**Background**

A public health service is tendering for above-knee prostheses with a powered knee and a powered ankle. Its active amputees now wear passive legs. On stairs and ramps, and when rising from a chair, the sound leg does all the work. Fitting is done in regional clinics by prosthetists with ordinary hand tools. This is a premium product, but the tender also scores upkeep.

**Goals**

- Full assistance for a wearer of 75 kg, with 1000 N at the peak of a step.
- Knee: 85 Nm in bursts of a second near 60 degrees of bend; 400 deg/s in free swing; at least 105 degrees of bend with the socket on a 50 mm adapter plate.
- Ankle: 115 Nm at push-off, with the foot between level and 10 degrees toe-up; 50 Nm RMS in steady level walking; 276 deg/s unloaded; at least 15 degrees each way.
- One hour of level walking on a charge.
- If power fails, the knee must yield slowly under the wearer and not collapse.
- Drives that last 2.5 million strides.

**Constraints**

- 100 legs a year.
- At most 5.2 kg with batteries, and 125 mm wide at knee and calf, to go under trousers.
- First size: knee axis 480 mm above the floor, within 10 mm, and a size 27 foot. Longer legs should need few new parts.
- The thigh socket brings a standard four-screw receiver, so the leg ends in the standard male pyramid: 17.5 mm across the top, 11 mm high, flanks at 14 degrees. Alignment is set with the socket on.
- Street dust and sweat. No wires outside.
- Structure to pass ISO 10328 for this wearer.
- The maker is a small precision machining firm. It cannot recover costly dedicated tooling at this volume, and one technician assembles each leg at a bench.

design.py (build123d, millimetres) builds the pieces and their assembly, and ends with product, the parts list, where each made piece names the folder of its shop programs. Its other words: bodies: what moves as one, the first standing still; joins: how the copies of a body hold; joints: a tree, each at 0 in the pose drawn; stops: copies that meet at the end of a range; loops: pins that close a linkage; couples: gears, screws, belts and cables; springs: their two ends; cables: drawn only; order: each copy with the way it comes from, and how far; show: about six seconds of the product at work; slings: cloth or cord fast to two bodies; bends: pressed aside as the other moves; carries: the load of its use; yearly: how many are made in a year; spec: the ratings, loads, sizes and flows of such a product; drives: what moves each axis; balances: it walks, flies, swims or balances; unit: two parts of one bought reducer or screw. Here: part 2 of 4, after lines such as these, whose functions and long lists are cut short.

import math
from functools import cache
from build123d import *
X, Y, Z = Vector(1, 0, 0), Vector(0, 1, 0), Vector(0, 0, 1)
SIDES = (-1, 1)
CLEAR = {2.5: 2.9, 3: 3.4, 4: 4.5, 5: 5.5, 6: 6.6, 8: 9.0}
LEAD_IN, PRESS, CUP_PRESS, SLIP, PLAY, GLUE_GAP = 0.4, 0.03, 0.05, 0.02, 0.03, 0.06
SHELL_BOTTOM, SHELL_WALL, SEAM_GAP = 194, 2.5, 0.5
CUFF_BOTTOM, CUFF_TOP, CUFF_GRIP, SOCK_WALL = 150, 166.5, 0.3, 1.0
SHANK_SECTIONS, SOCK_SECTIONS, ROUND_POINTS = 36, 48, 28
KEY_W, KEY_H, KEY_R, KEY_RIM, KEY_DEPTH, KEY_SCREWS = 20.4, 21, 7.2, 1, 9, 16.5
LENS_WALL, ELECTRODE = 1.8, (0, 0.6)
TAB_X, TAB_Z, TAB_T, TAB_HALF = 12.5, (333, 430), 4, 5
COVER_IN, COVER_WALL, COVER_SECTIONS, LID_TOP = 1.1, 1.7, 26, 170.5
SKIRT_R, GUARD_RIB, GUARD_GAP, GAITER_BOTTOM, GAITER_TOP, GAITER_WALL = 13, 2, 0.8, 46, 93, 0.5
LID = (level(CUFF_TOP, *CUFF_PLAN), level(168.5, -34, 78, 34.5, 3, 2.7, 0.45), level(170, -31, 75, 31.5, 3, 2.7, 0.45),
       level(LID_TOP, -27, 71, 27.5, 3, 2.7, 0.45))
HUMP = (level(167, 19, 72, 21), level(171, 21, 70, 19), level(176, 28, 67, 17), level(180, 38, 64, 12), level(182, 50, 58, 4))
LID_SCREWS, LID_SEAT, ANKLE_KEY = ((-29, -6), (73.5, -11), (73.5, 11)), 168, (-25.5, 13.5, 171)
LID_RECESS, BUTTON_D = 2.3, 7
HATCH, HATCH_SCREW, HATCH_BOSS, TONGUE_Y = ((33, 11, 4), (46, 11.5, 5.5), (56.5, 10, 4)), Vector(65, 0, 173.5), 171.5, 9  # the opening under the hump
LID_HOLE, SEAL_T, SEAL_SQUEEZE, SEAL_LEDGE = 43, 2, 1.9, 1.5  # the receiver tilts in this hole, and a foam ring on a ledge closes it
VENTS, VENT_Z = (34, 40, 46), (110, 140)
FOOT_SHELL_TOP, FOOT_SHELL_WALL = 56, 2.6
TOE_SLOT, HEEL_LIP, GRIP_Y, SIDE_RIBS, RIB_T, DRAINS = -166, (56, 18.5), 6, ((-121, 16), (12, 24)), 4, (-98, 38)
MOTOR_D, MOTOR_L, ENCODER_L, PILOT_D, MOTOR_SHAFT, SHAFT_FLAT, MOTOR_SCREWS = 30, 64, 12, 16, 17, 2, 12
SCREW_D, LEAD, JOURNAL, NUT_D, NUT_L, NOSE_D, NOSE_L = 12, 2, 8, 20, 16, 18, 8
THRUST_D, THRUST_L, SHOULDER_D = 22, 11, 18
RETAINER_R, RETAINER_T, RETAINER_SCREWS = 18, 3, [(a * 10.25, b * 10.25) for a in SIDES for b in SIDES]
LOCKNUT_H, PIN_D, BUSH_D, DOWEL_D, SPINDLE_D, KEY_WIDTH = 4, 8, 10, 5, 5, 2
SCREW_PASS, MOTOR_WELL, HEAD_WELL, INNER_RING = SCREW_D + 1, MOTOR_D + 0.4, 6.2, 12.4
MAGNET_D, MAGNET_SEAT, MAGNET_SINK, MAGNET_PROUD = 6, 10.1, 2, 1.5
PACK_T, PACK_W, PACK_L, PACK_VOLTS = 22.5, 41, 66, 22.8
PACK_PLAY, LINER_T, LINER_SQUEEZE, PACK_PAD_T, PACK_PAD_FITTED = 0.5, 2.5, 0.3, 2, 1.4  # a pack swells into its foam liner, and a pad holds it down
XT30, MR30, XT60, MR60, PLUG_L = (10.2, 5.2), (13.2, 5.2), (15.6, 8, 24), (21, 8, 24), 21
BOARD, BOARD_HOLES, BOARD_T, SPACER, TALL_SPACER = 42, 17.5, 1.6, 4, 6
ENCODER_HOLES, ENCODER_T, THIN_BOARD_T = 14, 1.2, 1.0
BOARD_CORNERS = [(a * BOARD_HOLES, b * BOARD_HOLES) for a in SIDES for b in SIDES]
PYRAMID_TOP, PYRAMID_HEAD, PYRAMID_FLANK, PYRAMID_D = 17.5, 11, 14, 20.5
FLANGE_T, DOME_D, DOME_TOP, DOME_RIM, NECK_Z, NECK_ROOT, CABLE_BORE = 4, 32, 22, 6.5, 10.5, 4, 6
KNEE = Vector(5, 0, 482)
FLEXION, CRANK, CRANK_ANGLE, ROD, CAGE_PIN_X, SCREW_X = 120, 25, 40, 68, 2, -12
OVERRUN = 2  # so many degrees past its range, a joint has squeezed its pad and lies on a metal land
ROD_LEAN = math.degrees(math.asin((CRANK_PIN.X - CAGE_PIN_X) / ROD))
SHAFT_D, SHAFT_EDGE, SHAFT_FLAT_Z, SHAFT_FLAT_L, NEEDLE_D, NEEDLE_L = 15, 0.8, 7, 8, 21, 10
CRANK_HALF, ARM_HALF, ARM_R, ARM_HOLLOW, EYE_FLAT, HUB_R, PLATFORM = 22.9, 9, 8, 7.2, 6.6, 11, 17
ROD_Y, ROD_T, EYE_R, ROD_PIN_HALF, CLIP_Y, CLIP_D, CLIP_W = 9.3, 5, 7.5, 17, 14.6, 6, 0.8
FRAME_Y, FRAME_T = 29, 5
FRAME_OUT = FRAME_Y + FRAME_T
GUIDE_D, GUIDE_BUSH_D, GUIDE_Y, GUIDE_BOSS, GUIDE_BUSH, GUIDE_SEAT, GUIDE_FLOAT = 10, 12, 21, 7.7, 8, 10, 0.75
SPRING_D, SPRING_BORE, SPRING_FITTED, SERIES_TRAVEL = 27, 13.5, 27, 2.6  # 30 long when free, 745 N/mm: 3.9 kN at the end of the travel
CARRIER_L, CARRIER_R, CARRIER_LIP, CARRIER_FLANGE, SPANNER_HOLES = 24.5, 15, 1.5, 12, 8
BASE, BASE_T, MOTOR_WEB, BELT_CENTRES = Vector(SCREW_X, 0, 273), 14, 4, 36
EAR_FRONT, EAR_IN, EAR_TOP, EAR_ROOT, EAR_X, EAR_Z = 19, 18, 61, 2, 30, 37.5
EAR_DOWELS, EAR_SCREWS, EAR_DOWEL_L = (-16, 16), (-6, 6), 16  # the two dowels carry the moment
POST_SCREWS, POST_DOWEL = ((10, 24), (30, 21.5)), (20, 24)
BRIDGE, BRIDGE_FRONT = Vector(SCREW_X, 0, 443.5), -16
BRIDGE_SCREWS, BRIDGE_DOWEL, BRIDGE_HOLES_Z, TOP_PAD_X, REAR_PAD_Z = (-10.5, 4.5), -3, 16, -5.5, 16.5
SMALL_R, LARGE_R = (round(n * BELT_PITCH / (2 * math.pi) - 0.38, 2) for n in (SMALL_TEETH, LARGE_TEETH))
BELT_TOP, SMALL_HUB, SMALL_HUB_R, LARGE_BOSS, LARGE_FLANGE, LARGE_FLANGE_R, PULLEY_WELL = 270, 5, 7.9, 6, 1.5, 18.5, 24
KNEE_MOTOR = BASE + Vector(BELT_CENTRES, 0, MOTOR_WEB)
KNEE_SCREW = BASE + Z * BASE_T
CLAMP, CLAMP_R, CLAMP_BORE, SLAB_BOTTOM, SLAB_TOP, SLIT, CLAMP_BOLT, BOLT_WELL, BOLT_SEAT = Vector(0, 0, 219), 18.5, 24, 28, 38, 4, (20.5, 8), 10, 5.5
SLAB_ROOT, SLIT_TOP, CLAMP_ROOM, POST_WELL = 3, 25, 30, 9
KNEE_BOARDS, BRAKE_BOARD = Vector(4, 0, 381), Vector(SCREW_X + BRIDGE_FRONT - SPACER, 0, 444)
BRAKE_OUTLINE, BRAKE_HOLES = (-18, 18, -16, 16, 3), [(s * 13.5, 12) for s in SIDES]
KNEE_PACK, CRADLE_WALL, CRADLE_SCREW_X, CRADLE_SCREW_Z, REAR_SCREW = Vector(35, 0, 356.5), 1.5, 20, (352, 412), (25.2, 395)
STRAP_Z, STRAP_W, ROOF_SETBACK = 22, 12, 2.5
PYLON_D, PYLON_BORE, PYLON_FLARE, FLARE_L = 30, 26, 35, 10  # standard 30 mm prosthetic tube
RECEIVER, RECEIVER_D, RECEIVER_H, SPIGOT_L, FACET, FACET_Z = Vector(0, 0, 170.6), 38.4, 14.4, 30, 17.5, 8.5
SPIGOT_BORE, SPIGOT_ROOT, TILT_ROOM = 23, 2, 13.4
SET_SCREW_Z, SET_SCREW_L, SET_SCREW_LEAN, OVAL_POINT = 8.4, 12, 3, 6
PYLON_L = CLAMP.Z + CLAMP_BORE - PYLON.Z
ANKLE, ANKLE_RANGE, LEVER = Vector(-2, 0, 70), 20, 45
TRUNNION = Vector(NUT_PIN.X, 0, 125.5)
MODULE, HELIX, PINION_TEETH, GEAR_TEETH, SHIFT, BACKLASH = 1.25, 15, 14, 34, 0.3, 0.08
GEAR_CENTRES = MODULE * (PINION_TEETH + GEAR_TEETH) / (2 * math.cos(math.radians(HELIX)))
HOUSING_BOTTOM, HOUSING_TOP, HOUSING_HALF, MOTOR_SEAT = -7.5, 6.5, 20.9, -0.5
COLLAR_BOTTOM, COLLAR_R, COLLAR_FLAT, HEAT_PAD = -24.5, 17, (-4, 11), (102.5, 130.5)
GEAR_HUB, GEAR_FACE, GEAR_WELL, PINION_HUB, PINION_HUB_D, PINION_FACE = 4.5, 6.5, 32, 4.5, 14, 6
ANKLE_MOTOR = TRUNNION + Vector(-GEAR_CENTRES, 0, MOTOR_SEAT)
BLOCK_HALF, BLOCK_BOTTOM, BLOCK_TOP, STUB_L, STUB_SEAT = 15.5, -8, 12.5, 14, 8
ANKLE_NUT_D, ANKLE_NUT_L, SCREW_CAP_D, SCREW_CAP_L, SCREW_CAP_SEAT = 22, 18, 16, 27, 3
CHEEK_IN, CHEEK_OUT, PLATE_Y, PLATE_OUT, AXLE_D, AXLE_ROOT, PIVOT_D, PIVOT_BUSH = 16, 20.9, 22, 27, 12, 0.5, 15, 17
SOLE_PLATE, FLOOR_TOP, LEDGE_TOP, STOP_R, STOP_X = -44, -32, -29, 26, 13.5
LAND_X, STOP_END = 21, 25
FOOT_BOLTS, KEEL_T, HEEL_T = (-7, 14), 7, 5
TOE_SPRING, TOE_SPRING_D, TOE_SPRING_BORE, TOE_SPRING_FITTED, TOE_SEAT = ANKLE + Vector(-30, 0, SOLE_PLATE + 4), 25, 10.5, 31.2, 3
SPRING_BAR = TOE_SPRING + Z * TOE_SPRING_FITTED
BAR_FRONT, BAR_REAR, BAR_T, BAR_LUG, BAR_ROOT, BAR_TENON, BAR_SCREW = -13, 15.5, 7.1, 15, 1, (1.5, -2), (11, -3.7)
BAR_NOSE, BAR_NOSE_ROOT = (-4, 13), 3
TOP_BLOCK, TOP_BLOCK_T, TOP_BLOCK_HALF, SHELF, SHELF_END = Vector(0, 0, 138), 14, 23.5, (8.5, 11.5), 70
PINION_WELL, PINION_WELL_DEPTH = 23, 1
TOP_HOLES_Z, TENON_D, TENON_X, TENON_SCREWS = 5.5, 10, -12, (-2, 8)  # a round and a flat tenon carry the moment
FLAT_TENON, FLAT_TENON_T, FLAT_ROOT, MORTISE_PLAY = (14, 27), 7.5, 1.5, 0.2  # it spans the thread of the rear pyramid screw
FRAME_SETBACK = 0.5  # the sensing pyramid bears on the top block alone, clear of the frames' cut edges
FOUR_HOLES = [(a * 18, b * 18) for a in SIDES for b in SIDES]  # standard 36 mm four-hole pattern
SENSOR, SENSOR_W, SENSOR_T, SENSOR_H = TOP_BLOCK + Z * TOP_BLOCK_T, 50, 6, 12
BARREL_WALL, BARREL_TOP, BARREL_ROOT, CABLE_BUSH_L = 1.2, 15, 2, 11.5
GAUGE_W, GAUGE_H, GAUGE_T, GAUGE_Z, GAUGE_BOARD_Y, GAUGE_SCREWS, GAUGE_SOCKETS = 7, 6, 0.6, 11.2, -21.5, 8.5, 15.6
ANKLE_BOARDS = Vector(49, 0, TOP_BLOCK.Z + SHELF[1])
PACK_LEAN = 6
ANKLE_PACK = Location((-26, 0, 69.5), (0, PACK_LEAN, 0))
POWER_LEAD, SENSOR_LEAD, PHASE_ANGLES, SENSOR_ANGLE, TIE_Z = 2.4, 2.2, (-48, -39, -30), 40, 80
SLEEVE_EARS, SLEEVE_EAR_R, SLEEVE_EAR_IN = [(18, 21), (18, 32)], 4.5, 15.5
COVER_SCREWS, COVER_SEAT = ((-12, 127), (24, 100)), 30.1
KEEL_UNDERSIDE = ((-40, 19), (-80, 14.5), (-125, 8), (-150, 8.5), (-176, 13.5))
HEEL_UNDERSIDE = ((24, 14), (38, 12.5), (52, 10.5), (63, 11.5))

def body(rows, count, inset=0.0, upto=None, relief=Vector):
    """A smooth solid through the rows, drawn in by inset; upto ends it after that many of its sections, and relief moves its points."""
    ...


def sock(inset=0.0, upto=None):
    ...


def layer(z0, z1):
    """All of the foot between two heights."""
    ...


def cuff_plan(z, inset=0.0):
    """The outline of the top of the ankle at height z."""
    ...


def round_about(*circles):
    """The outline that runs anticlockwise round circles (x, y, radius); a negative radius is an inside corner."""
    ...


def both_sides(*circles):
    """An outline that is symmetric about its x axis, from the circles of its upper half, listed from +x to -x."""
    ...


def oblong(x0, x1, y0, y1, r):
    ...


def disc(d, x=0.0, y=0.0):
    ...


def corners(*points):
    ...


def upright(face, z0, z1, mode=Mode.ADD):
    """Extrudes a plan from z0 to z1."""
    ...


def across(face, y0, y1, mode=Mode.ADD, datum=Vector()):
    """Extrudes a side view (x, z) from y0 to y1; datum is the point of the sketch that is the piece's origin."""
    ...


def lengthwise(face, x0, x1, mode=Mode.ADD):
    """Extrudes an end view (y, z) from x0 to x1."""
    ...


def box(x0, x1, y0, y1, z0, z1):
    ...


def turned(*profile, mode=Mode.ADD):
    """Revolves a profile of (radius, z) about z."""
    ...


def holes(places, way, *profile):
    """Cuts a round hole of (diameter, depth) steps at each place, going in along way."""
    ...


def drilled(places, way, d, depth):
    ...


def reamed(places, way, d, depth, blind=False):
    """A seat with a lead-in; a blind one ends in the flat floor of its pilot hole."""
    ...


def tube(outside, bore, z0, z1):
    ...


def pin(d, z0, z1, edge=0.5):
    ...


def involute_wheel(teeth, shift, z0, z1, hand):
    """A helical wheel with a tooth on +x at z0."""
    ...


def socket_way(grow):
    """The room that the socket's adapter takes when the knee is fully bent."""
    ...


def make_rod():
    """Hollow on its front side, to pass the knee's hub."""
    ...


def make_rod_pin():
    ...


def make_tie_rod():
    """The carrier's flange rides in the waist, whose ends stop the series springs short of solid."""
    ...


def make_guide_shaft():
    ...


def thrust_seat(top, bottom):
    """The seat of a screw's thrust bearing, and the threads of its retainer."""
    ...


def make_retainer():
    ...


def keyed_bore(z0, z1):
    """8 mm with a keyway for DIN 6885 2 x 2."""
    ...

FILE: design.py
def make_tube_clamp():
    """Carries the lower base on two posts, with the belt between them, and grips the pylon. Collar and posts meet the slab in rounded roots."""
    top, (bolt_x, bolt_z) = BASE.Z - CLAMP.Z, CLAMP_BOLT
    (fx, fy), (rx, ry), (dx, dy) = ((x + SCREW_X, y) for x, y in (*POST_SCREWS, POST_DOWEL))
    post, hollow = [(rx, ry, 5), (dx, dy + 0.2, 4.8), (fx, fy, 4.8)], (29, 13.2, -7.5)  # the hollow lets a key reach the motor's screws, to tension the belt
    with BuildPart() as clamp:
        add(box(-40, 40, -40, 40, SLAB_BOTTOM, SLAB_TOP))
        upright(round_about((0, 0, CLAMP_R), (bolt_x, 0, 7)), 0, SLAB_BOTTOM)
        for s in SIDES:
            upright(round_about(*[(x, s * y, r) for x, y, r in post][::s]), SLAB_TOP, top)
        for z in (SLAB_BOTTOM, SLAB_TOP):
            fillet([e for e in clamp.edges() if abs(e.center().Z - z) < 0.01 and max(abs(e.center().X), abs(e.center().Y)) < 39], SLAB_ROOT)
        upright(both_sides((bolt_x, 0, 7), hollow, *post, (0, 0, CLAMP_R)), 0, top, Mode.INTERSECT)
        for s in SIDES:
            drilled([(fx, s * fy, SLAB_BOTTOM), (rx, s * ry, SLAB_BOTTOM)], Z, CLEAR[5], top)
            drilled([(fx, s * fy, SLAB_BOTTOM)], -Z, POST_WELL, SLAB_ROOT)
            reamed([(dx, s * dy, top)], -Z, DOWEL_D - PRESS, 5, blind=True)
        reamed([(0, 0, 0)], Z, PYLON_D + PLAY, CLAMP_BORE)
        drilled([(0, 0, 0)], Z, PYLON_BORE, CLAMP_ROOM)
        lengthwise(round_about((0, -5, SLIT / 2), (0, SLIT_TOP, SLIT / 2)), 10, 30, Mode.SUBTRACT)  # the bus cable leaves at its top
        holes([(bolt_x, -20, bolt_z)], Y, (BOLT_WELL, 0), (BOLT_WELL, 20 - BOLT_SEAT), (CLEAR[5], 20 - BOLT_SEAT), (CLEAR[5], 20), (5, 20), (5, 40), (0, 40))
    return clamp.part


def make_knee_frame(side=-1):
    """The side plate of the knee, on the side of that sign of y. Its origin is on the knee axis."""
    def through(points):
        return [Vector(x, FRAME_OUT, z) - KNEE for x, z in points]

    foot, ear = KNEE_SCREW.Z + 4, BASE + Vector(EAR_X, 0, EAR_Z)
    with BuildPart() as frame:
        across(round_about((-2, foot, 5), (21, foot, 5), (22, 440, 4), (KNEE.X, KNEE.Z, 19), (-22, 459, 6), (-13, 330, 6)), FRAME_Y, FRAME_OUT, datum=KNEE)
        across(disc(34), FRAME_OUT - NEEDLE_L, FRAME_Y)
        for window in (((-3, 322, 4), (0, 350, 5), (-8, 350, 5)), ((13, 376, 6), (13, 386, 6), (-8, 386, 6), (-8, 376, 6)),
                       ((3, 412, 5), (3, 444, 5), (-13, 444, 5), (-11, 412, 5))):
            across(round_about(*window), FRAME_Y, FRAME_OUT, Mode.SUBTRACT, KNEE)
        reamed([(0, FRAME_OUT - NEEDLE_L, 0)], Y, NEEDLE_D - CUP_PRESS, NEEDLE_L)
        drilled(through((ear.X, ear.Z + z) for z in EAR_SCREWS), -Y, CLEAR[5], FRAME_T)
        drilled(through((BRIDGE.X + x, BRIDGE.Z + BRIDGE_HOLES_Z) for x in BRIDGE_SCREWS), -Y, CLEAR[4], FRAME_T)
        for d, dowels in ((PIN_D, [(ear.X, ear.Z + z) for z in EAR_DOWELS]), (DOWEL_D, [(BRIDGE.X + BRIDGE_DOWEL, BRIDGE.Z + BRIDGE_HOLES_Z)])):
            reamed([p - Y * FRAME_T for p in through(dowels)], Y, d + SLIP, FRAME_T)
        drilled(through((CRADLE_SCREW_X, z) for z in CRADLE_SCREW_Z), -Y, CLEAR[3], FRAME_T)
        drilled(through((TAB_X, z) for z in TAB_Z), -Y, 3, FRAME_T)
        drilled(through((KNEE_BOARDS.X + x, KNEE_BOARDS.Z + z) for x, z in BOARD_CORNERS), -Y, 2.5, FRAME_T)
        if side < 0:
            drilled([(s * ENCODER_HOLES, FRAME_OUT, 0) for s in SIDES], -Y, 2.5, NEEDLE_L)
            mirror(about=Plane.XZ, mode=Mode.REPLACE)
    return frame.part


def make_left_knee_frame():
    return make_knee_frame(-1)


def make_right_knee_frame():
    return make_knee_frame(1)


CRADLE_FRONT, CRADLE_HALF = -PACK_T / 2 - LINER_T + LINER_SQUEEZE - CRADLE_WALL, PACK_W / 2 + PACK_PLAY + CRADLE_WALL


def make_knee_cradle():
    """Holds the pack behind the cage, on a liner and under a strap; its origin is under the middle of the pack."""
    front, back, low, high, half = CRADLE_FRONT, PACK_T / 2, -CRADLE_WALL, PACK_L + PACK_PAD_FITTED, CRADLE_HALF - CRADLE_WALL
    with BuildPart() as cradle:
        add(box(front, back, -CRADLE_HALF, CRADLE_HALF, low, high + CRADLE_WALL))
        for s in SIDES:
            span = sorted((s * half, s * FRAME_Y))
            for z in CRADLE_SCREW_Z:
                across(round_about((CRADLE_SCREW_X, z, 4.5), (KNEE_PACK.X - 6, z + 5, 7)), *span, datum=KNEE_PACK)
                drilled([Vector(CRADLE_SCREW_X, s * FRAME_Y, z) - KNEE_PACK], -s * Y, 4, 6.5)
            boss = REAR_SCREW[1] - KNEE_PACK.Z
            add(box(0, back, *span, boss - 4.5, boss + 4.5))
            drilled([(back, s * REAR_SCREW[0], boss)], -X, 4, 7.5)
        add(box(front + CRADLE_WALL, back, -half, half, 0, high), mode=Mode.SUBTRACT)
        add(Pos(-KNEE_PACK) * socket_way(SHELL_WALL + 1), mode=Mode.SUBTRACT)
        add(box(back - ROOF_SETBACK, back, -half, half, high, high + CRADLE_WALL), mode=Mode.SUBTRACT)  # the roof ends square, ahead of the calf's hollow
        upright(oblong(-5, 20, 10, 19, 3), high, high + CRADLE_WALL, Mode.SUBTRACT)  # the pack's leads
    return cradle.part


def make_pack_liner():
    """As cut, from self-adhesive foam."""
    with BuildPart() as liner:
        upright(oblong(-16, 16, -PACK_L / 2 + 6, PACK_L / 2 - 6, 3), 0, LINER_T)
    return liner.part


# ---------------------------------------------------------------- pylon and receiver
def make_pylon():
    r = PYLON_D / 2
    with BuildPart() as pylon:
        with BuildSketch(Plane.XZ):
            with BuildLine():
                Polyline((r, FLARE_L), (r, PYLON_L - 0.5), (r - 0.5, PYLON_L), (PYLON_BORE / 2, PYLON_L), (PYLON_BORE / 2, SPIGOT_ROOT),
                         (PYLON_BORE / 2 + SPIGOT_ROOT, 0), (PYLON_FLARE / 2, 0))
                TangentArc((r, FLARE_L), (PYLON_FLARE / 2, 0), tangent=(0, -1))
            make_face()
        revolve(axis=Axis.Z)
    return pylon.part


def set_screw_way(turn):
    """Mouth and direction of one of the receiver's set screws. They lie nearly level, so that a straight driver passes over the ankle's top."""
    return (Vector(RECEIVER_D / 2, 0, SET_SCREW_Z).rotate(Axis.Z, turn), Vector(-1, 0, 0).rotate(Axis.Y, SET_SCREW_LEAN).rotate(Axis.Z, turn))


def make_receiver():
    """Standard four-screw pyramid receiver, bonded into the pylon; the pyramid has room to tilt 7 degrees toward each screw."""
    r, spigot, bore, top = RECEIVER_D / 2, (PYLON_BORE - GLUE_GAP) / 2, SPIGOT_BORE / 2, RECEIVER_H + SPIGOT_L
    with BuildPart() as ring:
        turned((DOME_D / 2 + 0.25, 0), (r - 1.6, 0), (r - 0.4, 1.5), (r, 4), (r, RECEIVER_H - 1), (r - 0.7, RECEIVER_H), (spigot + SPIGOT_ROOT, RECEIVER_H),
               (spigot, RECEIVER_H + SPIGOT_ROOT), (spigot, top - 1), (spigot - 0.5, top), (bore, top), (bore, 15.3), (TILT_ROOM, 13), (TILT_ROOM, 2.25))
        for turn in range(0, 360, 90):
            mouth, way = set_screw_way(turn)
            drilled([mouth - way * 2], way, 8, 12.5)  # M8
            add(Rot(0, 0, turn + 45) * Solid.extrude(Plane.XZ.offset(12) * oblong(FACET, 30, FACET_Z - 5, 30, 5), Y * 24), mode=Mode.SUBTRACT)
    return ring.part


# ---------------------------------------------------------------- ankle
def stub(d, length):
    """A round tenon or axle that stands on z = 0, with a rounded root."""
    with BuildPart() as part:
        with BuildSketch(Plane.XZ):
            with BuildLine():
                Polyline((d / 2, AXLE_ROOT), (d / 2, length), (0, length), (0, 0), (d / 2 + AXLE_ROOT, 0))
                RadiusArc((d / 2 + AXLE_ROOT, 0), (d / 2, AXLE_ROOT), AXLE_ROOT)
            make_face()
        revolve(axis=Axis.Z)
    return part.part


def flat_tenon_outline(longer=0.0, thinner=0.0):
    """The side view of the flat tenon or its mortise, about its middle height."""
    (front, rear), half = FLAT_TENON, (FLAT_TENON_T - thinner) / 2
    return round_about((front - longer + half, 0, half), (rear + longer - half, 0, half))


def make_top_block():
    """Joins the ankle frames under the sensing pyramid; its shelf guards the gears and carries the boards."""
    half, (low, high) = TOP_BLOCK_HALF, SHELF
    with BuildPart() as block:
        upright(oblong(-half, half + 3.5, -PLATE_Y, PLATE_Y, 2), 0, TOP_BLOCK_T)
        upright(oblong(0, SHELF_END + 0.5, -PLATE_Y, PLATE_Y, 5), low, high)
        add(box(0, FLAT_TENON[1] + FLAT_ROOT + 0.5, -PLATE_Y, PLATE_Y, 0, low))
        across(Pos(0, TOP_HOLES_Z) * flat_tenon_outline(thinner=SLIP), -PLATE_OUT, PLATE_OUT)
        flanks = [f for f in block.faces().filter_by(Axis.Y) if abs(abs(f.center().Y) - PLATE_Y) < 0.01]
        fillet([e for flank in flanks for root in flank.inner_wires() for e in root.edges()], FLAT_ROOT)
        add(box(-half, SHELF_END, -12, 12, 0, low), mode=Mode.SUBTRACT)
        upright(disc(50, TRUNNION.X), 0, low, Mode.SUBTRACT)
        upright(disc(PINION_WELL, ANKLE_MOTOR.X), low, low + PINION_WELL_DEPTH, Mode.SUBTRACT)  # the pinion rises here as the toe goes down
        upright(round_about((0, 0, 3.5), (30, 0, 3.5)), high - 0.5, TOP_BLOCK_T, Mode.SUBTRACT)  # the bus cable's way
        drilled([(x, y, 0) for x, y in FOUR_HOLES], Z, 6, TOP_BLOCK_T)
        drilled([(ANKLE_BOARDS.X + x, y, low) for x, y in BOARD_CORNERS], Z, 2.5, high - low)
        for s in SIDES:
            drilled([(x, s * PLATE_Y, TOP_HOLES_Z) for x in TENON_SCREWS], -s * Y, 5, 10)
            add(on_side(s, TENON_X, PLATE_Y, TOP_HOLES_Z) * stub(TENON_D - SLIP, PLATE_OUT - PLATE_Y))
    return block.part


def sleeve_screws():
    return [(ANKLE_PACK * Pos(x, 0, z)).position for x, z in SLEEVE_EARS]


def make_ankle_frame():
    """One plate for both sides. Its origin is on the ankle axis; its two lower edges meet the stop pads."""
    def through(points):
        return [Vector(x, 0, z) - ANKLE for x, z in points]

    t, top = PLATE_OUT - PLATE_Y, SENSOR.Z - FRAME_SETBACK
    toe, heel = (ANKLE + Vector(s * STOP_END, 0, 4 - STOP_R).rotate(Axis.Y, -s * ANKLE_RANGE) for s in SIDES)
    with BuildPart() as frame:
        across(round_about((ANKLE.X, ANKLE.Z, STOP_R), (heel.X, heel.Z, 4), (42, 100, -10), (TRUNNION.X, TRUNNION.Z, 8), (39, 139, -5), (31, top - 3, 3),
                           (-14.5, top - 5, 5), (-30, 88, -10), (-31.5, 64, 4), (toe.X, toe.Z, 4)), 0, t, datum=ANKLE)
        across(Pos(0, TOP_BLOCK.Z + TOP_HOLES_Z) * flat_tenon_outline(longer=MORTISE_PLAY), 0, t, Mode.SUBTRACT, ANKLE)
        chamfer([e for side in frame.faces().filter_by(Axis.Y) for mouth in side.inner_wires() for e in mouth.edges()], FLAT_ROOT)
        across(round_about((8, 94, 5.5), (13, 94, 5.5)), 0, t, Mode.SUBTRACT, ANKLE)  # the motor's leads
        reamed([(0, 0, 0)], Y, PIVOT_BUSH, t)
        reamed([TRUNNION - ANKLE], Y, BUSH_D, t)
        drilled(through((x, TOP_BLOCK.Z + TOP_HOLES_Z) for x in TENON_SCREWS), Y, CLEAR[5], t)
        for y, way in ((0, Y), (t, -Y)):
            reamed([TOP_BLOCK - ANKLE + Vector(TENON_X, y, TOP_HOLES_Z)], way, TENON_D, t)
            reamed([SPRING_BAR - ANKLE + Vector(BAR_TENON[0], y, BAR_TENON[1])], way, PIN_D, t)
        drilled([SPRING_BAR - ANKLE + Vector(BAR_SCREW[0], 0, BAR_SCREW[1])], Y, CLEAR[5], t)
        drilled([p - ANKLE for p in sleeve_screws()], Y, CLEAR[3], t)
        drilled(through(COVER_SCREWS), Y, 3, t)
        drilled([(s * ENCODER_HOLES, 0, 0) for s in SIDES], Y, 2.5, t)
    return frame.part


def make_actuator_housing():
    """Carries the ankle's motor and screw, and swings on its trunnions, which are its origin.

    The motor sits in heat paste in its collar, whose flats pass the heat through two pads to the frames.
    """
    motor, side = -GEAR_CENTRES, HOUSING_HALF - 4
    front, rear = ((motor + x, side, 4) for x in COLLAR_FLAT)
    with BuildPart() as housing:
        upright(both_sides((0, 0, RETAINER_R + 0.5), (5, side, 4), front, (motor, 0, COLLAR_R)), HOUSING_BOTTOM, HOUSING_TOP)
        upright(both_sides((motor, 0, COLLAR_R), rear, front, (motor, 0, COLLAR_R)), COLLAR_BOTTOM, HOUSING_BOTTOM)
        thrust_seat(HOUSING_TOP, HOUSING_BOTTOM)
        drilled([(motor, 0, COLLAR_BOTTOM)], Z, MOTOR_WELL, MOTOR_SEAT - COLLAR_BOTTOM)
        reamed([(motor, 0, HOUSING_TOP)], -Z, PILOT_D + PLAY, HOUSING_TOP - MOTOR_SEAT)
        for s in SIDES:
            holes([(motor, s * MOTOR_SCREWS, HOUSING_TOP)], -Z, (HEAD_WELL, 0), (HEAD_WELL, 3), (CLEAR[3], 3), (CLEAR[3], 8), (0, 8))
            reamed([(0, s * HOUSING_HALF, 0)], -s * Y, PIN_D - PRESS, HOUSING_HALF)
    return housing.part


def make_pinion():
    with BuildPart() as pinion:
        add(involute_wheel(PINION_TEETH, SHIFT, 0, PINION_FACE, 1))
        upright(disc(PINION_HUB_D), -PINION_HUB, 0)
        reamed([(0, 0, -PINION_HUB)], Z, SPINDLE_D + SLIP, PINION_HUB + PINION_FACE)
        drilled([(0, 0, -PINION_HUB / 2)], X, 3, 9)
    return pinion.part


def make_gear():
    with BuildPart() as gear:
        add(involute_wheel(GEAR_TEETH, -SHIFT, 0, GEAR_FACE, -1))
        turned((0, -GEAR_HUB), (INNER_RING / 2, -GEAR_HUB), (INNER_RING / 2, -1), (INNER_RING / 2 + 1, 0), (0, 0))
        holes([(0, 0, GEAR_FACE)], -Z, (GEAR_WELL, 0), (GEAR_WELL, LOCKNUT_H - 1), (GEAR_WELL - 2, LOCKNUT_H), (0, LOCKNUT_H))
        keyed_bore(-GEAR_HUB, GEAR_FACE - LOCKNUT_H)
    return gear.part

def make_nut_block():
    with BuildPart() as block:
        upright(oblong(-12, 12, -BLOCK_HALF, BLOCK_HALF, 6), BLOCK_BOTTOM, BLOCK_TOP)
        holes([(0, 0, BLOCK_TOP)], -Z, (NOSE_D, 0), (NOSE_D, NOSE_L + 1.6), (NOSE_D - 1, NOSE_L + 1.6), (NOSE_D - 1, NOSE_L + 3.4), (0, NOSE_L + 3.4))
        drilled([(0, 0, BLOCK_BOTTOM)], Z, SCREW_PASS, BLOCK_TOP - BLOCK_BOTTOM)
        drilled([(0, 0, BLOCK_BOTTOM)], Z, SCREW_CAP_D, SCREW_CAP_SEAT)
        for s in SIDES:
            reamed([(0, s * BLOCK_HALF, 0)], -s * Y, PIN_D - PRESS, BLOCK_HALF)
    return block.part


def make_screw_cap():
    """Shuts in the greased end of the ankle's screw, under the nut block; it breathes through its floor."""
    r, bore = SCREW_CAP_D / 2 - GLUE_GAP, SCREW_PASS / 2
    floor = r - bore - SCREW_CAP_L
    with BuildPart() as cap:
        turned((0.5, -SCREW_CAP_L), (r - 1, -SCREW_CAP_L), (r, 1 - SCREW_CAP_L), (r, -LEAD_IN), (r - LEAD_IN, 0), (bore, 0), (bore, floor), (0.5, floor))
    return cap.part


def make_spring_bar():
    """Ties the frames together under the pack, and presses on the toe spring, the middle of whose top is its origin."""
    (tx, tz), (sx, sz), slope = BAR_TENON, BAR_SCREW, math.tan(math.radians(PACK_LEAN))
    front, rear, (nose_x, nose_half) = BAR_FRONT + 1, BAR_REAR - 1, BAR_NOSE
    with BuildPart() as bar:
        across(round_about((front, 1, 1), (tx, tz, 5), (sx, sz, BAR_REAR - sx), *[(x, BAR_T - 1 - x * slope, 1) for x in (rear, front)]), -PLATE_Y, PLATE_Y)
        lengthwise(oblong(-BAR_LUG, BAR_LUG, -20, 0, BAR_ROOT), BAR_FRONT, BAR_REAR, Mode.SUBTRACT)
        for s in SIDES:
            upright(oblong(2 * BAR_FRONT, nose_x, *sorted((s * nose_half, s * 30)), BAR_NOSE_ROOT), -20, 20, Mode.SUBTRACT)  # clears the foot shell
            add(on_side(s, tx, PLATE_Y, tz) * stub(PIN_D - SLIP, PLATE_OUT - PLATE_Y))
            drilled([(sx, s * PLATE_Y, sz)], -s * Y, 5, PLATE_Y - BAR_LUG)
    return bar.part


def make_foot_bracket():
    """A channel whose cheeks are the heel lever and carry the two axles; the motor hangs between them. Its origin is on the ankle axis.

    The toe spring stands in its nose, with room to bulge.
    """
    front, (heel, toe) = -STOP_R - 0.5, (Vector(s * 60, 0, -STOP_R).rotate(Axis.Y, s * OVERRUN) for s in (1, -1))
    seat = TOE_SPRING - ANKLE
    nose = seat.X - TOE_SPRING_D / 2
    with BuildPart() as bracket:
        across(round_about((nose, SOLE_PLATE + 3, 3), (24, SOLE_PLATE + 3, 3), (LEVER, 0, 8.5), (0, 0, 11), (-16, front + 8, -8), (-34, front - 3, 3),
                           (nose, seat.Z + TOE_SEAT + 1, 3)), -PLATE_OUT, PLATE_OUT)
        across(round_about((13, -20, 5.5), (22, -20, 5.5), (29, -5, 5.5), (22, -5, 5.5)), -PLATE_OUT, PLATE_OUT, Mode.SUBTRACT)
        add(box(-50, 60, -CHEEK_IN, CHEEK_IN, FLOOR_TOP, 20), mode=Mode.SUBTRACT)
        for s in SIDES:
            span = sorted((s * CHEEK_OUT, s * 30))
            across(corners((toe.X, toe.Z), (0, -STOP_R / math.cos(math.radians(OVERRUN))), (heel.X, heel.Z), (heel.X, 20), (toe.X, 20)), *span, Mode.SUBTRACT)
            across(oblong(-LAND_X, LAND_X, LEDGE_TOP, 0, 2.2), *span, Mode.SUBTRACT)
            add(on_side(s, 0, CHEEK_OUT, 0) * stub(AXLE_D - PLAY, PLATE_OUT - CHEEK_OUT))
            reamed([(LEVER, s * CHEEK_OUT, 0)], -s * Y, BUSH_D, CHEEK_OUT - CHEEK_IN)
        drilled([(0, -PLATE_OUT, 0)], Y, MAGNET_D + 0.1, 1)  # the encoder's magnet
        drilled([(x, 0, SOLE_PLATE) for x in FOOT_BOLTS], Z, 8, FLOOR_TOP - SOLE_PLATE)
        upright(round_about((seat.X, 0, CHEEK_IN - 0.5), (nose - 10, 0, CHEEK_IN - 0.5)), seat.Z + TOE_SEAT, FLOOR_TOP, Mode.SUBTRACT)
        drilled([seat], Z, TOE_SPRING_D + 2 * GLUE_GAP, TOE_SEAT)
    return bracket.part


SLEEVE_L = 6


def make_pivot_sleeve():
    """The hardened journal of one axle, which runs in the frame's bush."""
    bore, journal = AXLE_D / 2, (PIVOT_D - PLAY) / 2
    with BuildPart() as sleeve:
        turned((bore + LEAD_IN, 0), (journal, 0), (journal, SLEEVE_L - LEAD_IN), (journal - LEAD_IN, SLEEVE_L), (bore, SLEEVE_L), (bore, LEAD_IN))
    return sleeve.part


def make_ankle_pad():
    with BuildPart() as pad:
        upright(oblong(-5, 5, -2.8, 2.8, 1), 0, -STOP_R - LEDGE_TOP)
    return pad.part


def make_ankle_cradle():
    """A sleeve for the pack, ahead of the motor, from which its rear wall and the liner shield it; its origin is under the middle of the pack."""
    front, back, half = -PACK_T / 2, PACK_T / 2 + LINER_T - LINER_SQUEEZE, PACK_W / 2 + PACK_PLAY
    with BuildPart() as cradle:
        upright(oblong(front - 1.3, back + 1.1, -PLATE_Y, PLATE_Y, 5.2), -CRADLE_WALL, 44.5)
        for s in SIDES:
            (ex, low), (_, high) = SLEEVE_EARS
            across(oblong(back - 6, ex + SLEEVE_EAR_R, low - SLEEVE_EAR_R, high + SLEEVE_EAR_R, SLEEVE_EAR_R), *sorted((s * SLEEVE_EAR_IN, s * PLATE_Y)))
        upright(oblong(front, back, -half, half, 4.2), 0, 48, Mode.SUBTRACT)
        for s in SIDES:
            drilled([(ex, s * PLATE_Y, z) for _, z in SLEEVE_EARS], -s * Y, 4, PLATE_Y - SLEEVE_EAR_IN)
        across(disc(30, PACK_T + 3.5, 0.5), -PLATE_Y, PLATE_Y, Mode.SUBTRACT)  # clears the foot bracket
        tip = (ANKLE_PACK.inverse() * Pos(ANKLE - X * ENCODER_HOLES)).position
        drilled([tip - Y * PLATE_Y], Y, 5, 3)  # and the tip of the encoder's screw
    return cradle.part


def make_pack_pad():
    """As cut, from self-adhesive foam; it ends short of the pack's leads."""
    with BuildPart() as pad:
        upright(oblong(-PACK_T / 2, PACK_T / 2, -PACK_W / 2, 8, 4), 0, PACK_PAD_T)
    return pad.part


def skirt(side):
    """The room of one cover: it reaches down over the ankle bone, as far as the swinging rim of the foot shell lets it."""
    toe, heel = (ANKLE + Vector(s * 110, 0, 1 - SKIRT_R).rotate(Axis.Y, -s * (ANKLE_RANGE + OVERRUN)) for s in SIDES)
    with BuildPart() as room:
        across(round_about((ANKLE.X, ANKLE.Z, SKIRT_R), (heel.X, heel.Z, 1), (heel.X, CUFF_TOP - 1, 1), (toe.X, CUFF_TOP - 1, 1), (toe.X, toe.Z, 1)),
               *sorted((side * 0.1, side * 50)))
    return room.part


def encoder_guard():
    """A thick shield over the ankle's encoder board, whose three ribs pass a knock on to the frame."""
    (x0, x1, low, high, r), face = ENCODER_OUTLINE, PLATE_OUT + SPACER + ENCODER_T + GUARD_GAP
    rim = GUARD_GAP + GUARD_RIB
    with BuildPart() as guard:
        across(oblong(x0 - rim, x1 + rim, low - rim, high, 2), -45, -PLATE_OUT)
        across(oblong(x0 - GUARD_GAP, x1 + GUARD_GAP, low - GUARD_GAP, high + 10, r), -face, -PLATE_OUT, Mode.SUBTRACT)
        add([box(*sorted((s * 6, s * 30)), -face, -PLATE_OUT, -20, -2) for s in SIDES], mode=Mode.SUBTRACT)
        drilled([(x, -face, z) for x, z in ENCODER_SCREWS], -Y, 5.6, 1)
    return Pos(ANKLE) * guard.part


def make_ankle_cover(side):
    """Half of the housing that shapes the sock, on the side of that sign of y; the gaiter lies in a step of its skirt."""
    upto, room = COVER_SECTIONS, skirt(side)
    with BuildPart() as bosses:
        for x, z in COVER_SCREWS:
            across(disc(9.5, x, z), *sorted((side * PLATE_OUT, side * 40)))
        for x, y in LID_SCREWS:
            if y * side > 0:
                upright(round_about((x, y, 3), (x + math.copysign(6, x), y, 3)), CUFF_TOP - 8.5, CUFF_TOP)
        add(ANKLE_PACK * box(-20, -5, side * 1, side * 6, PACK_L + PACK_PAD_FITTED, PACK_L + 3))  # holds the pack down, through its pad
        if side < 0:
            add(encoder_guard() & room)
        add(sock(COVER_IN + 1, upto), mode=Mode.INTERSECT)
    with BuildPart() as cover:
        add(sock(COVER_IN, upto) & (room & layer(GAITER_TOP, LID_TOP)))
        add(sock(SOCK_WALL + GAITER_WALL, upto) & (room & layer(GAITER_BOTTOM, GAITER_TOP)))
        add(sock(COVER_IN + COVER_WALL, upto), mode=Mode.SUBTRACT)
        add(bosses.part)
        for x in VENTS:  # heat and the buzzer's sound leave through the sock
            across(round_about(*[(x, z, 1.5) for z in VENT_Z]), *sorted((side * 15, side * 40)), Mode.SUBTRACT)
        holes([(x, side * 40, z) for x, z in COVER_SCREWS], -side * Y, (6.4, 0), (6.4, 40 - COVER_SEAT), (CLEAR[3], 40 - COVER_SEAT), (CLEAR[3], 15), (0, 15))
        drilled([(x, y, CUFF_TOP) for x, y in LID_SCREWS if y * side > 0], -Z, 1.7, 7)
    return cover.part


def make_left_ankle_cover():
    return make_ankle_cover(-1)


def make_right_ankle_cover():
    return make_ankle_cover(1)


def make_top_cover():
    kx, ky, kz = ANKLE_KEY
    with BuildPart() as lid:
        add(body(LID, 7))
        upright(disc(10, kx, ky), 168, kz)
        extrude(cuff_plan(CUFF_TOP, 3.5), amount=LID_RECESS, dir=Z, mode=Mode.SUBTRACT)
        for x, y in LID_SCREWS:
            upright(disc(7, x, y), CUFF_TOP, 169.2)
        upright(disc(LID_HOLE + 4), LID_TOP - SEAL_T - SEAL_LEDGE, LID_TOP - 0.1)
        upright(both_sides(*HATCH[::-1]), CUFF_TOP, 172, Mode.SUBTRACT)
        upright(disc(5, HATCH_SCREW.X), CUFF_TOP, HATCH_BOSS)
        drilled([(HATCH_SCREW.X, 0, CUFF_TOP)], Z, 1.7, 6)
        holes([(x, y, 172) for x, y in LID_SCREWS], -Z, (4.6, 0), (4.6, 172 - LID_SEAT), (2.5, 172 - LID_SEAT), (2.5, 6), (0, 6))
        drilled([(0, 0, LID_TOP - SEAL_T)], Z, LID_HOLE, 10)
        drilled([(0, 0, CUFF_TOP)], Z, LID_HOLE - 2 * SEAL_LEDGE, 10)
        holes([(kx, ky, CUFF_TOP)], Z, (12, 0), (12, LID_RECESS), (BUTTON_D + 0.2, LID_RECESS), (BUTTON_D + 0.2, 6), (0, 6))
    return lid.part


def make_plug_cover():
    """The hump. Two tongues and one screw hold it; with it off, the plugs are at hand and a key reaches the rear alignment screw."""
    edge, under = HATCH[0][0] - HATCH[0][2], CUFF_TOP + LID_RECESS - 0.1
    with BuildPart() as bosses:
        upright(round_about((HATCH_SCREW.X, 0, 3.5), (75, 0, 3.5)), HATCH_BOSS, 185)
        for s in SIDES:
            add(box(edge - 5, edge + 2.2, s * (TONGUE_Y - 2), s * (TONGUE_Y + 2), LID_TOP, 185))
        add(body(HUMP, 10, 0.8, 9), mode=Mode.INTERSECT)
    with BuildPart() as cover:
        add(body(HUMP, 10))
        add(body(HUMP, 10, COVER_WALL, 9), mode=Mode.SUBTRACT)
        add(box(LID_HOLE / 2 + 1.2, 80, -30, 30, LID_TOP, 190), mode=Mode.INTERSECT)
        add(bosses.part)
        for s in SIDES:
            across(corners((edge + 2.2, LID_TOP), (edge + 0.3, LID_TOP), (edge + 0.3, under), (edge - 1.5, under), (edge - 1.5, under - 1.3), (edge + 2.2, under - 1.3)),
                   *sorted((s * (TONGUE_Y - 2), s * (TONGUE_Y + 2))))
        drilled([HATCH_SCREW], Z, 4.6, 10)
        drilled([HATCH_SCREW], -Z, 2.5, 4)
    return cover.part


def make_dome_seal():
    """As cut: it is squeezed by a quarter between the dome and the top cover."""
    with BuildPart() as seal:
        tube(LID_HOLE + SEAL_SQUEEZE, DOME_D - SEAL_SQUEEZE, 0, SEAL_T)
    return seal.part


def make_cuff():
    """It grips the sock on the covers."""
    with BuildPart() as cuff:
        extrude(cuff_plan(CUFF_BOTTOM, -1.4), amount=CUFF_TOP - CUFF_BOTTOM, dir=Z)
        extrude(cuff_plan(CUFF_TOP - 1.6, -3), amount=1.6, dir=Z)
        extrude(cuff_plan(CUFF_BOTTOM, CUFF_GRIP), amount=CUFF_TOP - CUFF_BOTTOM, dir=Z, mode=Mode.SUBTRACT)
    return cuff.part


def sock_last():
    return sock(SOCK_WALL)


def make_sock():
    """Stretch fabric, shaped over a last."""
    with BuildPart() as part:
        add(sock() & layer(-5, CUFF_TOP))
        add(sock_last(), mode=Mode.SUBTRACT)
    return part.part


def gaiter_last():
    return sock(SOCK_WALL + GAITER_WALL)


def make_gaiter():
    """Stretch fabric with a waterproof polyurethane film. Taped to the covers and the foot shell, it closes the gap between them"""
    with BuildPart() as gaiter:
        add(sock_last() & layer(GAITER_BOTTOM, GAITER_TOP))
        add(gaiter_last(), mode=Mode.SUBTRACT)
    return gaiter.part


def leaf(underside, flat_to, thick, tip):
    """Side view of a carbon leaf: flat from flat_to, then along its underside, thinning to the tip."""
    (x, z), n = underside[0], len(underside) - 1
    top = [(px, pz + thick + (tip - thick) * k / n) for k, (px, pz) in enumerate(underside)]
    way = (math.copysign(1, x - flat_to), 0)
    curves = [Edge.make_spline(points, [way, Vector(points[-1]) - Vector(points[-2])]) for points in (underside, top)]
    lines = [((flat_to, z), underside[0]), (underside[-1], top[-1]), (top[0], (flat_to, z + thick)), ((flat_to, z + thick), (flat_to, z))]
    return Face(Wire([*curves, *(Edge.make_line(*ends) for ends in lines)]))


def keel_side():
    return leaf(KEEL_UNDERSIDE, HEEL_UNDERSIDE[0][0], KEEL_T, 3.5)


def heel_side():
    return leaf(HEEL_UNDERSIDE, KEEL_UNDERSIDE[0][0], HEEL_T, 3.5)


def keel_plan(grow=0.0):
    return both_sides((17, 17, 6 + grow), (-125, 14, 15 + grow), (-165, 9, 10 + grow))


def heel_plan(grow=0.0):
    return both_sides((50, 3, 12 + grow), (10, 9, 10 + grow), (-33, 13, 6 + grow))


def foot_shell_room():
    """The inside of the foot shell: beds under ball and heel, slotted ribs that take the toe and lock over the heel, ribs at the sides, and two drains."""
    with BuildPart() as grips:
        add([box(x0, x1, s * GRIP_Y, s * (GRIP_Y + RIB_T), -2, top) for x0, x1, top in ((-210, TOE_SLOT, 40), (HEEL_LIP[0], 85, HEEL_LIP[1])) for s in SIDES])
        add([box(x, x + RIB_T, s * 16, s * 55, -2, top) for x, top in SIDE_RIBS for s in SIDES])
        for side_view, plan in ((keel_side(), keel_plan(0.2)), (heel_side(), heel_plan(0.2))):
            add(Solid.extrude(Plane.XZ.offset(60) * side_view, Y * 120) & Solid.extrude(plan, Z * 40), mode=Mode.SUBTRACT)
        add(Solid.extrude(keel_plan(0.2), Z * 40) & box(TOE_SLOT, 40, -55, 55, 0, 40), mode=Mode.SUBTRACT)
    with BuildPart() as room:
        add(sock(SOCK_WALL + FOOT_SHELL_WALL, SOCK_SECTIONS - 2))
        for side_view, x0, x1 in ((keel_side(), -150, -122), (heel_side(), 46, HEEL_LIP[0])):
            bed = Solid.extrude(Plane.XZ.offset(60) * side_view, Y * 120)
            under = (box(x0, x1, -55, 55, -2, 12) - bed).solids().sort_by(Axis.Z)[0]
            add(under, mode=Mode.SUBTRACT)
        add(grips.part, mode=Mode.SUBTRACT)
        for x in DRAINS:
            upright(disc(4, x), -2, 10)
    return room.part


def foot_shell_outside():
    return (sock_last() & layer(-5, GAITER_BOTTOM)) + (gaiter_last() & layer(GAITER_BOTTOM, FOOT_SHELL_TOP))


def make_foot_shell():
    with BuildPart() as shell:
        add(foot_shell_outside())
        add(foot_shell_room(), mode=Mode.SUBTRACT)
    return shell.part


# ---------------------------------------------------------------- circuit boards, bare
BOARD_OUTLINE = (-BOARD / 2, BOARD / 2, -BOARD / 2, BOARD / 2, 3.5)
PHASE_PITCH, PACK_PITCH, WIRE_Y = 8.8, 7.2, 17.6  # the holes for the leads of motor and pack
BRAKE_PITCH, BRAKE_WIRE_Y = 7.8, -12.2
ENCODER_OUTLINE, ENCODER_SCREWS = (-17.5, 17.5, -7, 13, 3), [(s * ENCODER_HOLES, 0) for s in SIDES]
GAUGE_OUTLINE, GAUGE_HOLES = (-20, 20, -5.5, 4.5, 1), [(s * GAUGE_SCREWS, 0) for s in SIDES]
KEY_OUTLINE, KEY_HOLES = (-20, 20, -12, 12, 4), [(s * KEY_SCREWS, 0) for s in SIDES]


def bare_board(outline, mounting, thickness, d=2.7):
    with BuildPart() as board:
        upright(oblong(*outline), 0, thickness)
        drilled([(x, y, 0) for x, y in mounting], Z, d, thickness)
    return board.part


def make_drive_board():
    with BuildPart() as board:
        add(bare_board(BOARD_OUTLINE, BOARD_CORNERS, BOARD_T))
        drilled([*((k * PHASE_PITCH, WIRE_Y, 0) for k in (-1, 0, 1)), *((s * PACK_PITCH / 2, -WIRE_Y, 0) for s in SIDES)], Z, 2.8, BOARD_T)
    return board.part


def make_brake_board():
    with BuildPart() as board:
        add(bare_board(BRAKE_OUTLINE, BRAKE_HOLES, BOARD_T))
        drilled([(k * BRAKE_PITCH, BRAKE_WIRE_Y, 0) for k in (-1, 0, 1)], Z, 2.1, BOARD_T)
    return board.part


def make_control_board():
    return bare_board(BOARD_OUTLINE, BOARD_CORNERS, BOARD_T)


def make_encoder_board():
    return bare_board(ENCODER_OUTLINE, ENCODER_SCREWS, ENCODER_T)


def make_gauge_board():
    return bare_board(GAUGE_OUTLINE, GAUGE_HOLES, THIN_BOARD_T)


def make_key_board():
    return bare_board(KEY_OUTLINE, KEY_HOLES, THIN_BOARD_T)


# ---------------------------------------------------------------- bought parts
def make_motor():
    """Four-pole brushless motor with its encoder; the mounting face is z = 0, the shaft points to +z."""
    with BuildPart() as motor:
        r = MOTOR_D / 2
        turned((0, -MOTOR_L - ENCODER_L), (r - 2, -MOTOR_L - ENCODER_L), (r - 1, -MOTOR_L - ENCODER_L + 1), (r - 1, -MOTOR_L), (r, -MOTOR_L), (r, -0.4),
               (r - 0.4, 0), (PILOT_D / 2, 0), (PILOT_D / 2, 1.5), (0, 1.5))
        holes([(0, 0, 1.5)], -Z, (5.06, 0), (5.06, 9), (15, 9), (15, 55), (5.06, 55), (5.06, MOTOR_L - 4), (0, MOTOR_L - 4))
        drilled([(0, s * MOTOR_SCREWS, 0) for s in SIDES], -Z, 3, 5)
    return motor.part


def make_rotor():
    with BuildPart() as rotor:
        pin(SPINDLE_D, 5.6 - MOTOR_L, MOTOR_SHAFT, 0.3)
        pin(14, -53.4, -7.6)
        add(box(SHAFT_FLAT, 3, -3, 3, 2, MOTOR_SHAFT), mode=Mode.SUBTRACT)
    return rotor.part


def make_ball_screw(length, journal, tip=False):
    """12 x 2; its shoulder is z = 0, and the driven end with key seat and M8 x 1 thread points to -z."""
    with BuildPart() as screw:
        pin(SCREW_D, 0, length - 1.5 * tip, 0.3)
        pin(JOURNAL, -journal - LOCKNUT_H - 0.3, 1)
        if tip:
            pin(8, length - 3, length, 0.2)
            pin(6, length - 1, length + 5.5)
        lengthwise(round_about((0, -journal + 1.5, 1), (0, -journal + 5.5, 1)), 2.8, 5, Mode.SUBTRACT)
    return screw.part


def make_ball_nut(d=NUT_D, length=NUT_L):
    """Its shoulder is z = 0, and its M18 x 1 nose points to +z; a face spanner tightens it by two holes."""
    with BuildPart() as nut:
        turned((6.04, -length), (d / 2 - 0.5, -length), (d / 2, -length + 0.5), (d / 2, 0), (NOSE_D / 2, 0), (NOSE_D / 2, NOSE_L - 0.5),
               (NOSE_D / 2 - 0.5, NOSE_L), (6.04, NOSE_L))
        drilled([(0, s * SPANNER_HOLES, -length) for s in SIDES], Z, 2, 2)
    return nut.part


def make_toe_spring():
    with BuildPart() as spring:
        tube(TOE_SPRING_D, TOE_SPRING_BORE, 0, TOE_SPRING_FITTED)
    return spring.part


def make_strain_gauge():
    """As it lies on the barrel, on +x, under its coat."""
    with BuildPart() as gauge:
        tube(DOME_D + 2 * GAUGE_T, DOME_D, -GAUGE_H / 2, GAUGE_H / 2)
        add(box(0, DOME_D, -GAUGE_W / 2, GAUGE_W / 2, -GAUGE_H, GAUGE_H), mode=Mode.INTERSECT)
    return gauge.part


def make_die_spring():
    with BuildPart() as spring:
        tube(SPRING_D, SPRING_BORE, 0, SPRING_FITTED)
    return spring.part


def make_belt():
    with BuildPart() as belt:
        upright(round_about((0, 0, LARGE_R + 1.2), (BELT_CENTRES, 0, SMALL_R + 1.2)), -9.5, -0.5)
        upright(round_about((0, 0, LARGE_R), (BELT_CENTRES, 0, SMALL_R)), -10, 0, Mode.SUBTRACT)
    return belt.part


def make_pack():
    with BuildPart() as pack:
        upright(oblong(-PACK_T / 2, PACK_T / 2, -PACK_W / 2, PACK_W / 2, 4), 0, PACK_L)
    return pack.part


def carbon_leaf(side_view, plan):
    with BuildPart() as plate:
        across(side_view, -40, 40)
        upright(plan, 0, 40, Mode.INTERSECT)
        drilled([(ANKLE.X + x, 0, 0) for x in FOOT_BOLTS], Z, 8.4, 40)
    return plate.part


def make_keel():
    with BuildPart() as keel:
        add(carbon_leaf(keel_side(), keel_plan()))
        upright(round_about((-190, 0, 1), (-110, 0, 1)), 0, 40, Mode.SUBTRACT)  # split toe
    return keel.part


def make_heel_plate():
    return carbon_leaf(heel_side(), heel_plan())


def make_ring(outside, bore, length, flange=0):
    """Bush, washer, spacer or bearing ring, standing on z = 0."""
    with BuildPart() as ring:
        tube(outside, bore, 0, length)
        if flange:
            tube(flange, bore, 0, 1)
    return ring.part


def make_insert(size):
    with BuildPart() as insert:
        tube(size + 1, size, -4, 0)
    return insert.part


def make_dowel(d, length):
    with BuildPart() as dowel:
        pin(d, 0, length, d / 10)
    return dowel.part


def make_magnet(d, length):
    with BuildPart() as magnet:
        pin(d, 0, length, 0.15)
    return magnet.part


@cache
def make_screw(head, d, length):
    """A socket screw; its origin is the middle of the face that bears on the work, or of the top if it is sunk or headless."""
    r, tip = d / 2, min(0.12 * d, 0.6)
    shank_of = [(0, -length), (r - tip, -length), (r, tip - length)]
    with BuildPart() as screw:
        if head == "cap":
            out, top, key = {3: 2.75, 5: 4.25}[d], d, 0.8 * d
            turned(*shank_of, (r, 0), (out, 0), (out, 0.9 * d), (out - 0.1 * d, d), (0, d))
        elif head in ("button", "pan"):
            out, top, key = (7 if d == 8 else 0.95 * d), (0.55 if head == "button" else 0.83) * d, 0.62 * d
            turned(*shank_of, (r, 0), (out, 0), (out, 0.15 * top), (0.9 * out, 0.45 * top), (0.7 * out, 0.78 * top), (0.42 * out, top), (0, top))
        elif head == "sunk":
            top, key = 0, 0.62 * d
            turned(*shank_of, (r, -0.62 * d), (1.12 * d, 0), (0, 0))
        else:
            top, key = 0, 0.5 * d
            turned(*shank_of, (r, -tip), (r - tip, 0), (0, 0))
        with BuildSketch(Plane.XY.offset(top)):
            RegularPolygon(key / 2, 6, major_radius=False)
        extrude(amount=-0.4 * d, mode=Mode.SUBTRACT)
    return screw.part


def make_alignment_screw():
    """Its oval point bears on the pyramid's flank at any tilt."""
    with BuildPart() as screw:
        with Locations((0, 0, OVAL_POINT - SET_SCREW_L)):
            Sphere(OVAL_POINT)
        upright(disc(2 * OVAL_POINT - 1), OVAL_POINT - SET_SCREW_L, 0)
        add(make_screw("set", 8, SET_SCREW_L + 1), mode=Mode.INTERSECT)
    return screw.part


def make_locknut(d=JOURNAL, flats=13, height=LOCKNUT_H):
    with BuildPart() as nut:
        with BuildSketch():
            RegularPolygon(flats / 2, 6, major_radius=False)
            Circle(d / 2, mode=Mode.SUBTRACT)
        extrude(amount=height)
    return nut.part


def make_parallel_key():
    with BuildPart() as key:
        lengthwise(round_about((0, -2, 1), (0, 2, 1)), 2.8, 4.8)
    return key.part


def make_e_clip():
    with BuildPart() as clip:
        tube(12, 6, 0, 0.7)
        upright(corners((0, 0), (2.6, 1.5), (7, 3.5), (7, -3.5), (2.6, -1.5)), 0, 0.7, Mode.SUBTRACT)
        add(box(0, 7, -2.6, 2.6, 0, 0.7), mode=Mode.SUBTRACT)
    return clip.part


def make_key_contact():
    """Conductive foam, 10 long when free, which carries the touch electrode up to the lens."""
    with BuildPart() as contact:
        upright(oblong(-3, 3, -3, 3, 0.5), 0, KEY_DEPTH - LENS_WALL)
    return contact.part


def make_plug(width, thick, length=PLUG_L):
    """Both halves of a keyed plug in a lead; the bevelled side is the key."""
    x, y = width / 2, thick / 2
    with BuildPart() as plug:
        upright(corners((-x, -y), (x - y / 2, -y), (x, -y / 2), (x, y / 2), (x - y / 2, y), (-x, y)), 0, length)
    return plug.part


def make_cable_tie():
    """Round the ankle's motor and its leads."""
    r = MOTOR_D / 2
    wrapped = [(0, 0, r), *(tied_lead(angle, POWER_LEAD) for angle in PHASE_ANGLES), (0, 0, r), tied_lead(SENSOR_ANGLE, SENSOR_LEAD)]
    with BuildPart() as tie:
        upright(round_about(*[(x, y, radius + 0.9) for x, y, radius in wrapped]), -1.25, 1.25)
        upright(round_about(*wrapped), -2, 2, Mode.SUBTRACT)
    return tie.part


def make_cable_bush():
    """It is slit, and opens to go round the bus cable."""
    with BuildPart() as bush:
        tube(CABLE_BORE + 0.08, 4, 0, CABLE_BUSH_L)
        add(box(-0.2, 0.2, 0, CABLE_BORE, 0, CABLE_BUSH_L), mode=Mode.SUBTRACT)
    return bush.part


def make_pack_strap():
    """Round the knee's cradle and its pack."""
    with BuildPart() as strap:
        upright(oblong(CRADLE_FRONT - 1, PACK_T / 2 + 1, -CRADLE_HALF - 1, CRADLE_HALF + 1, 1), 0, STRAP_W)
        add(box(CRADLE_FRONT, PACK_T / 2, -CRADLE_HALF, CRADLE_HALF, 0, STRAP_W), mode=Mode.SUBTRACT)
    return strap.part


def make_heat_pad():
    """As it sits, squeezed by a quarter; its skin slides on the actuator housing."""
    with BuildPart() as pad:
        across(oblong(*(ANKLE_MOTOR.X + x for x in COLLAR_FLAT), *HEAT_PAD, 1), 0, PLATE_Y - HOUSING_HALF)
    return pad.part


def tied_lead(angle, d):
    """Middle and radius of a cable that lies along the ankle's motor, from the motor's axis."""
    middle = Vector((MOTOR_D + d) / 2 + 0.1, 0, 0).rotate(Axis.Z, angle)
    return middle.X, middle.Y, d / 2


def make_jack():
    with BuildPart() as jack:
        turned((0, -13), (3.25, -13), (3.25, -8), (4, -8), (4, 0), (5, 0), (5, 2), (2.8, 2), (2.8, -7), (1, -7), (1, 0), (0, 0))
    return jack.part


def make_push_button():
    with BuildPart() as button:
        turned((0, -7), (BUTTON_D / 2, -7), (BUTTON_D / 2, 0), (4.5, 0), (4.5, 0.7), (3.2, 0.9), (3, 1.6), (0, 1.8))
    return button.part


# ---------------------------------------------------------------- the leg
def at(point, way=Z, x=X):
    """Places a piece with its z axis along way."""
    way = Vector(way)
    return Plane(Vector(point), x_dir=x if abs(way.dot(x)) < 0.01 else Y, z_dir=way).location


def on_side(s, x, y, z):
    """A place on the side s of the leg, facing outward."""
    return at((x, s * y, z), s * Y)


def set_screw_place(turn):
    mouth, way = set_screw_way(turn)
    flank = ANKLE_PYRAMID + Vector(PYRAMID_TOP / 2, 0, NECK_Z + PYRAMID_HEAD).rotate(Axis.Z, turn)
    square = (-X).rotate(Axis.Y, PYRAMID_FLANK).rotate(Axis.Z, turn)
    reach = ((flank - RECEIVER - mouth).dot(square) - OVAL_POINT) / way.dot(square) + OVAL_POINT
    return Plane(RECEIVER + mouth + way * (reach - SET_SCREW_L), z_dir=-way).location


KNEE_PYRAMID, ANKLE_PYRAMID = Vector(0, 0, KNEE.Z + PLATFORM), SENSOR + Z * SENSOR_H
GEAR = TRUNNION + Z * (HOUSING_TOP + GEAR_HUB)
PINION = ANKLE_MOTOR + Z * (HOUSING_TOP - MOTOR_SEAT + PINION_HUB + 0.5)
GEAR_WAY = X.rotate(Axis.Z, 180 / GEAR_TEETH + math.degrees((PINION.Z - GEAR.Z) * 2 * math.sin(math.radians(HELIX)) / (MODULE * GEAR_TEETH)))
SCREW_PULLEY, MOTOR_PULLEY = Vector(SCREW_X, 0, BELT_TOP), Vector(KNEE_MOTOR.X, 0, BELT_TOP)
GAUGE_BOARD = SENSOR + Vector(0, GAUGE_BOARD_Y, SENSOR_T + SPACER)
EAR, BRAKE_PLACE = BASE + Vector(EAR_X, 0, EAR_Z), Plane(BRAKE_BOARD, x_dir=-Y, z_dir=-X).location
UPPER_BOARD = ANKLE_BOARDS + Z * (SPACER + BOARD_T + TALL_SPACER)

ROD_WAY = X.rotate(Axis.Y, ROD_LEAN)
ENCODERS = ((KNEE, FRAME_OUT, X), (ANKLE, PLATE_OUT, -X))
HOME = Location()

if __name__ == "__main__":
    rod, rod_pin, tie_rod, guide_shaft = make_rod(), make_rod_pin(), make_tie_rod(), make_guide_shaft()
    retainer, ankle_pad, ankle_frame, pivot_sleeve = make_retainer(), make_ankle_pad(), make_ankle_frame(), make_pivot_sleeve()
    pack_liner, pack_pad, heat_pad, ear_dowel = make_pack_liner(), make_pack_pad(), make_heat_pad(), make_dowel(PIN_D, EAR_DOWEL_L)
    drive_board, control_board, encoder_board = make_drive_board(), make_control_board(), make_encoder_board()
    motor, rotor, alignment_screw, die_spring, pack = make_motor(), make_rotor(), make_alignment_screw(), make_die_spring(), make_pack()
    locknut, parallel_key, e_clip = make_locknut(), make_parallel_key(), make_e_clip()
    short_bush, long_bush = make_ring(BUSH_D, PIN_D + 0.04, ROD_T), make_ring(GUIDE_BUSH_D, GUIDE_D + 0.04, GUIDE_BUSH)
    trunnion_bush, pivot_bush = make_ring(BUSH_D, PIN_D + 0.04, 6, 15), make_ring(PIVOT_BUSH, PIVOT_D + 0.02, 6, 23)
    needle_bearing, thrust_washer = make_ring(NEEDLE_D, SHAFT_D, NEEDLE_L), make_ring(28, SHAFT_D + 0.1, 1)
    thrust_inner, thrust_outer = make_ring(12.6, JOURNAL, THRUST_L), make_ring(THRUST_D, 12.7, THRUST_L)
    spacer, tall_spacer, insert = make_ring(5, 2.7, SPACER), make_ring(5, 2.7, TALL_SPACER), make_insert(3)
    dowel, stub_pin, magnet, strain_gauge = make_dowel(DOWEL_D, 10), make_dowel(PIN_D, STUB_L), make_magnet(MAGNET_D, 2.5), make_strain_gauge()
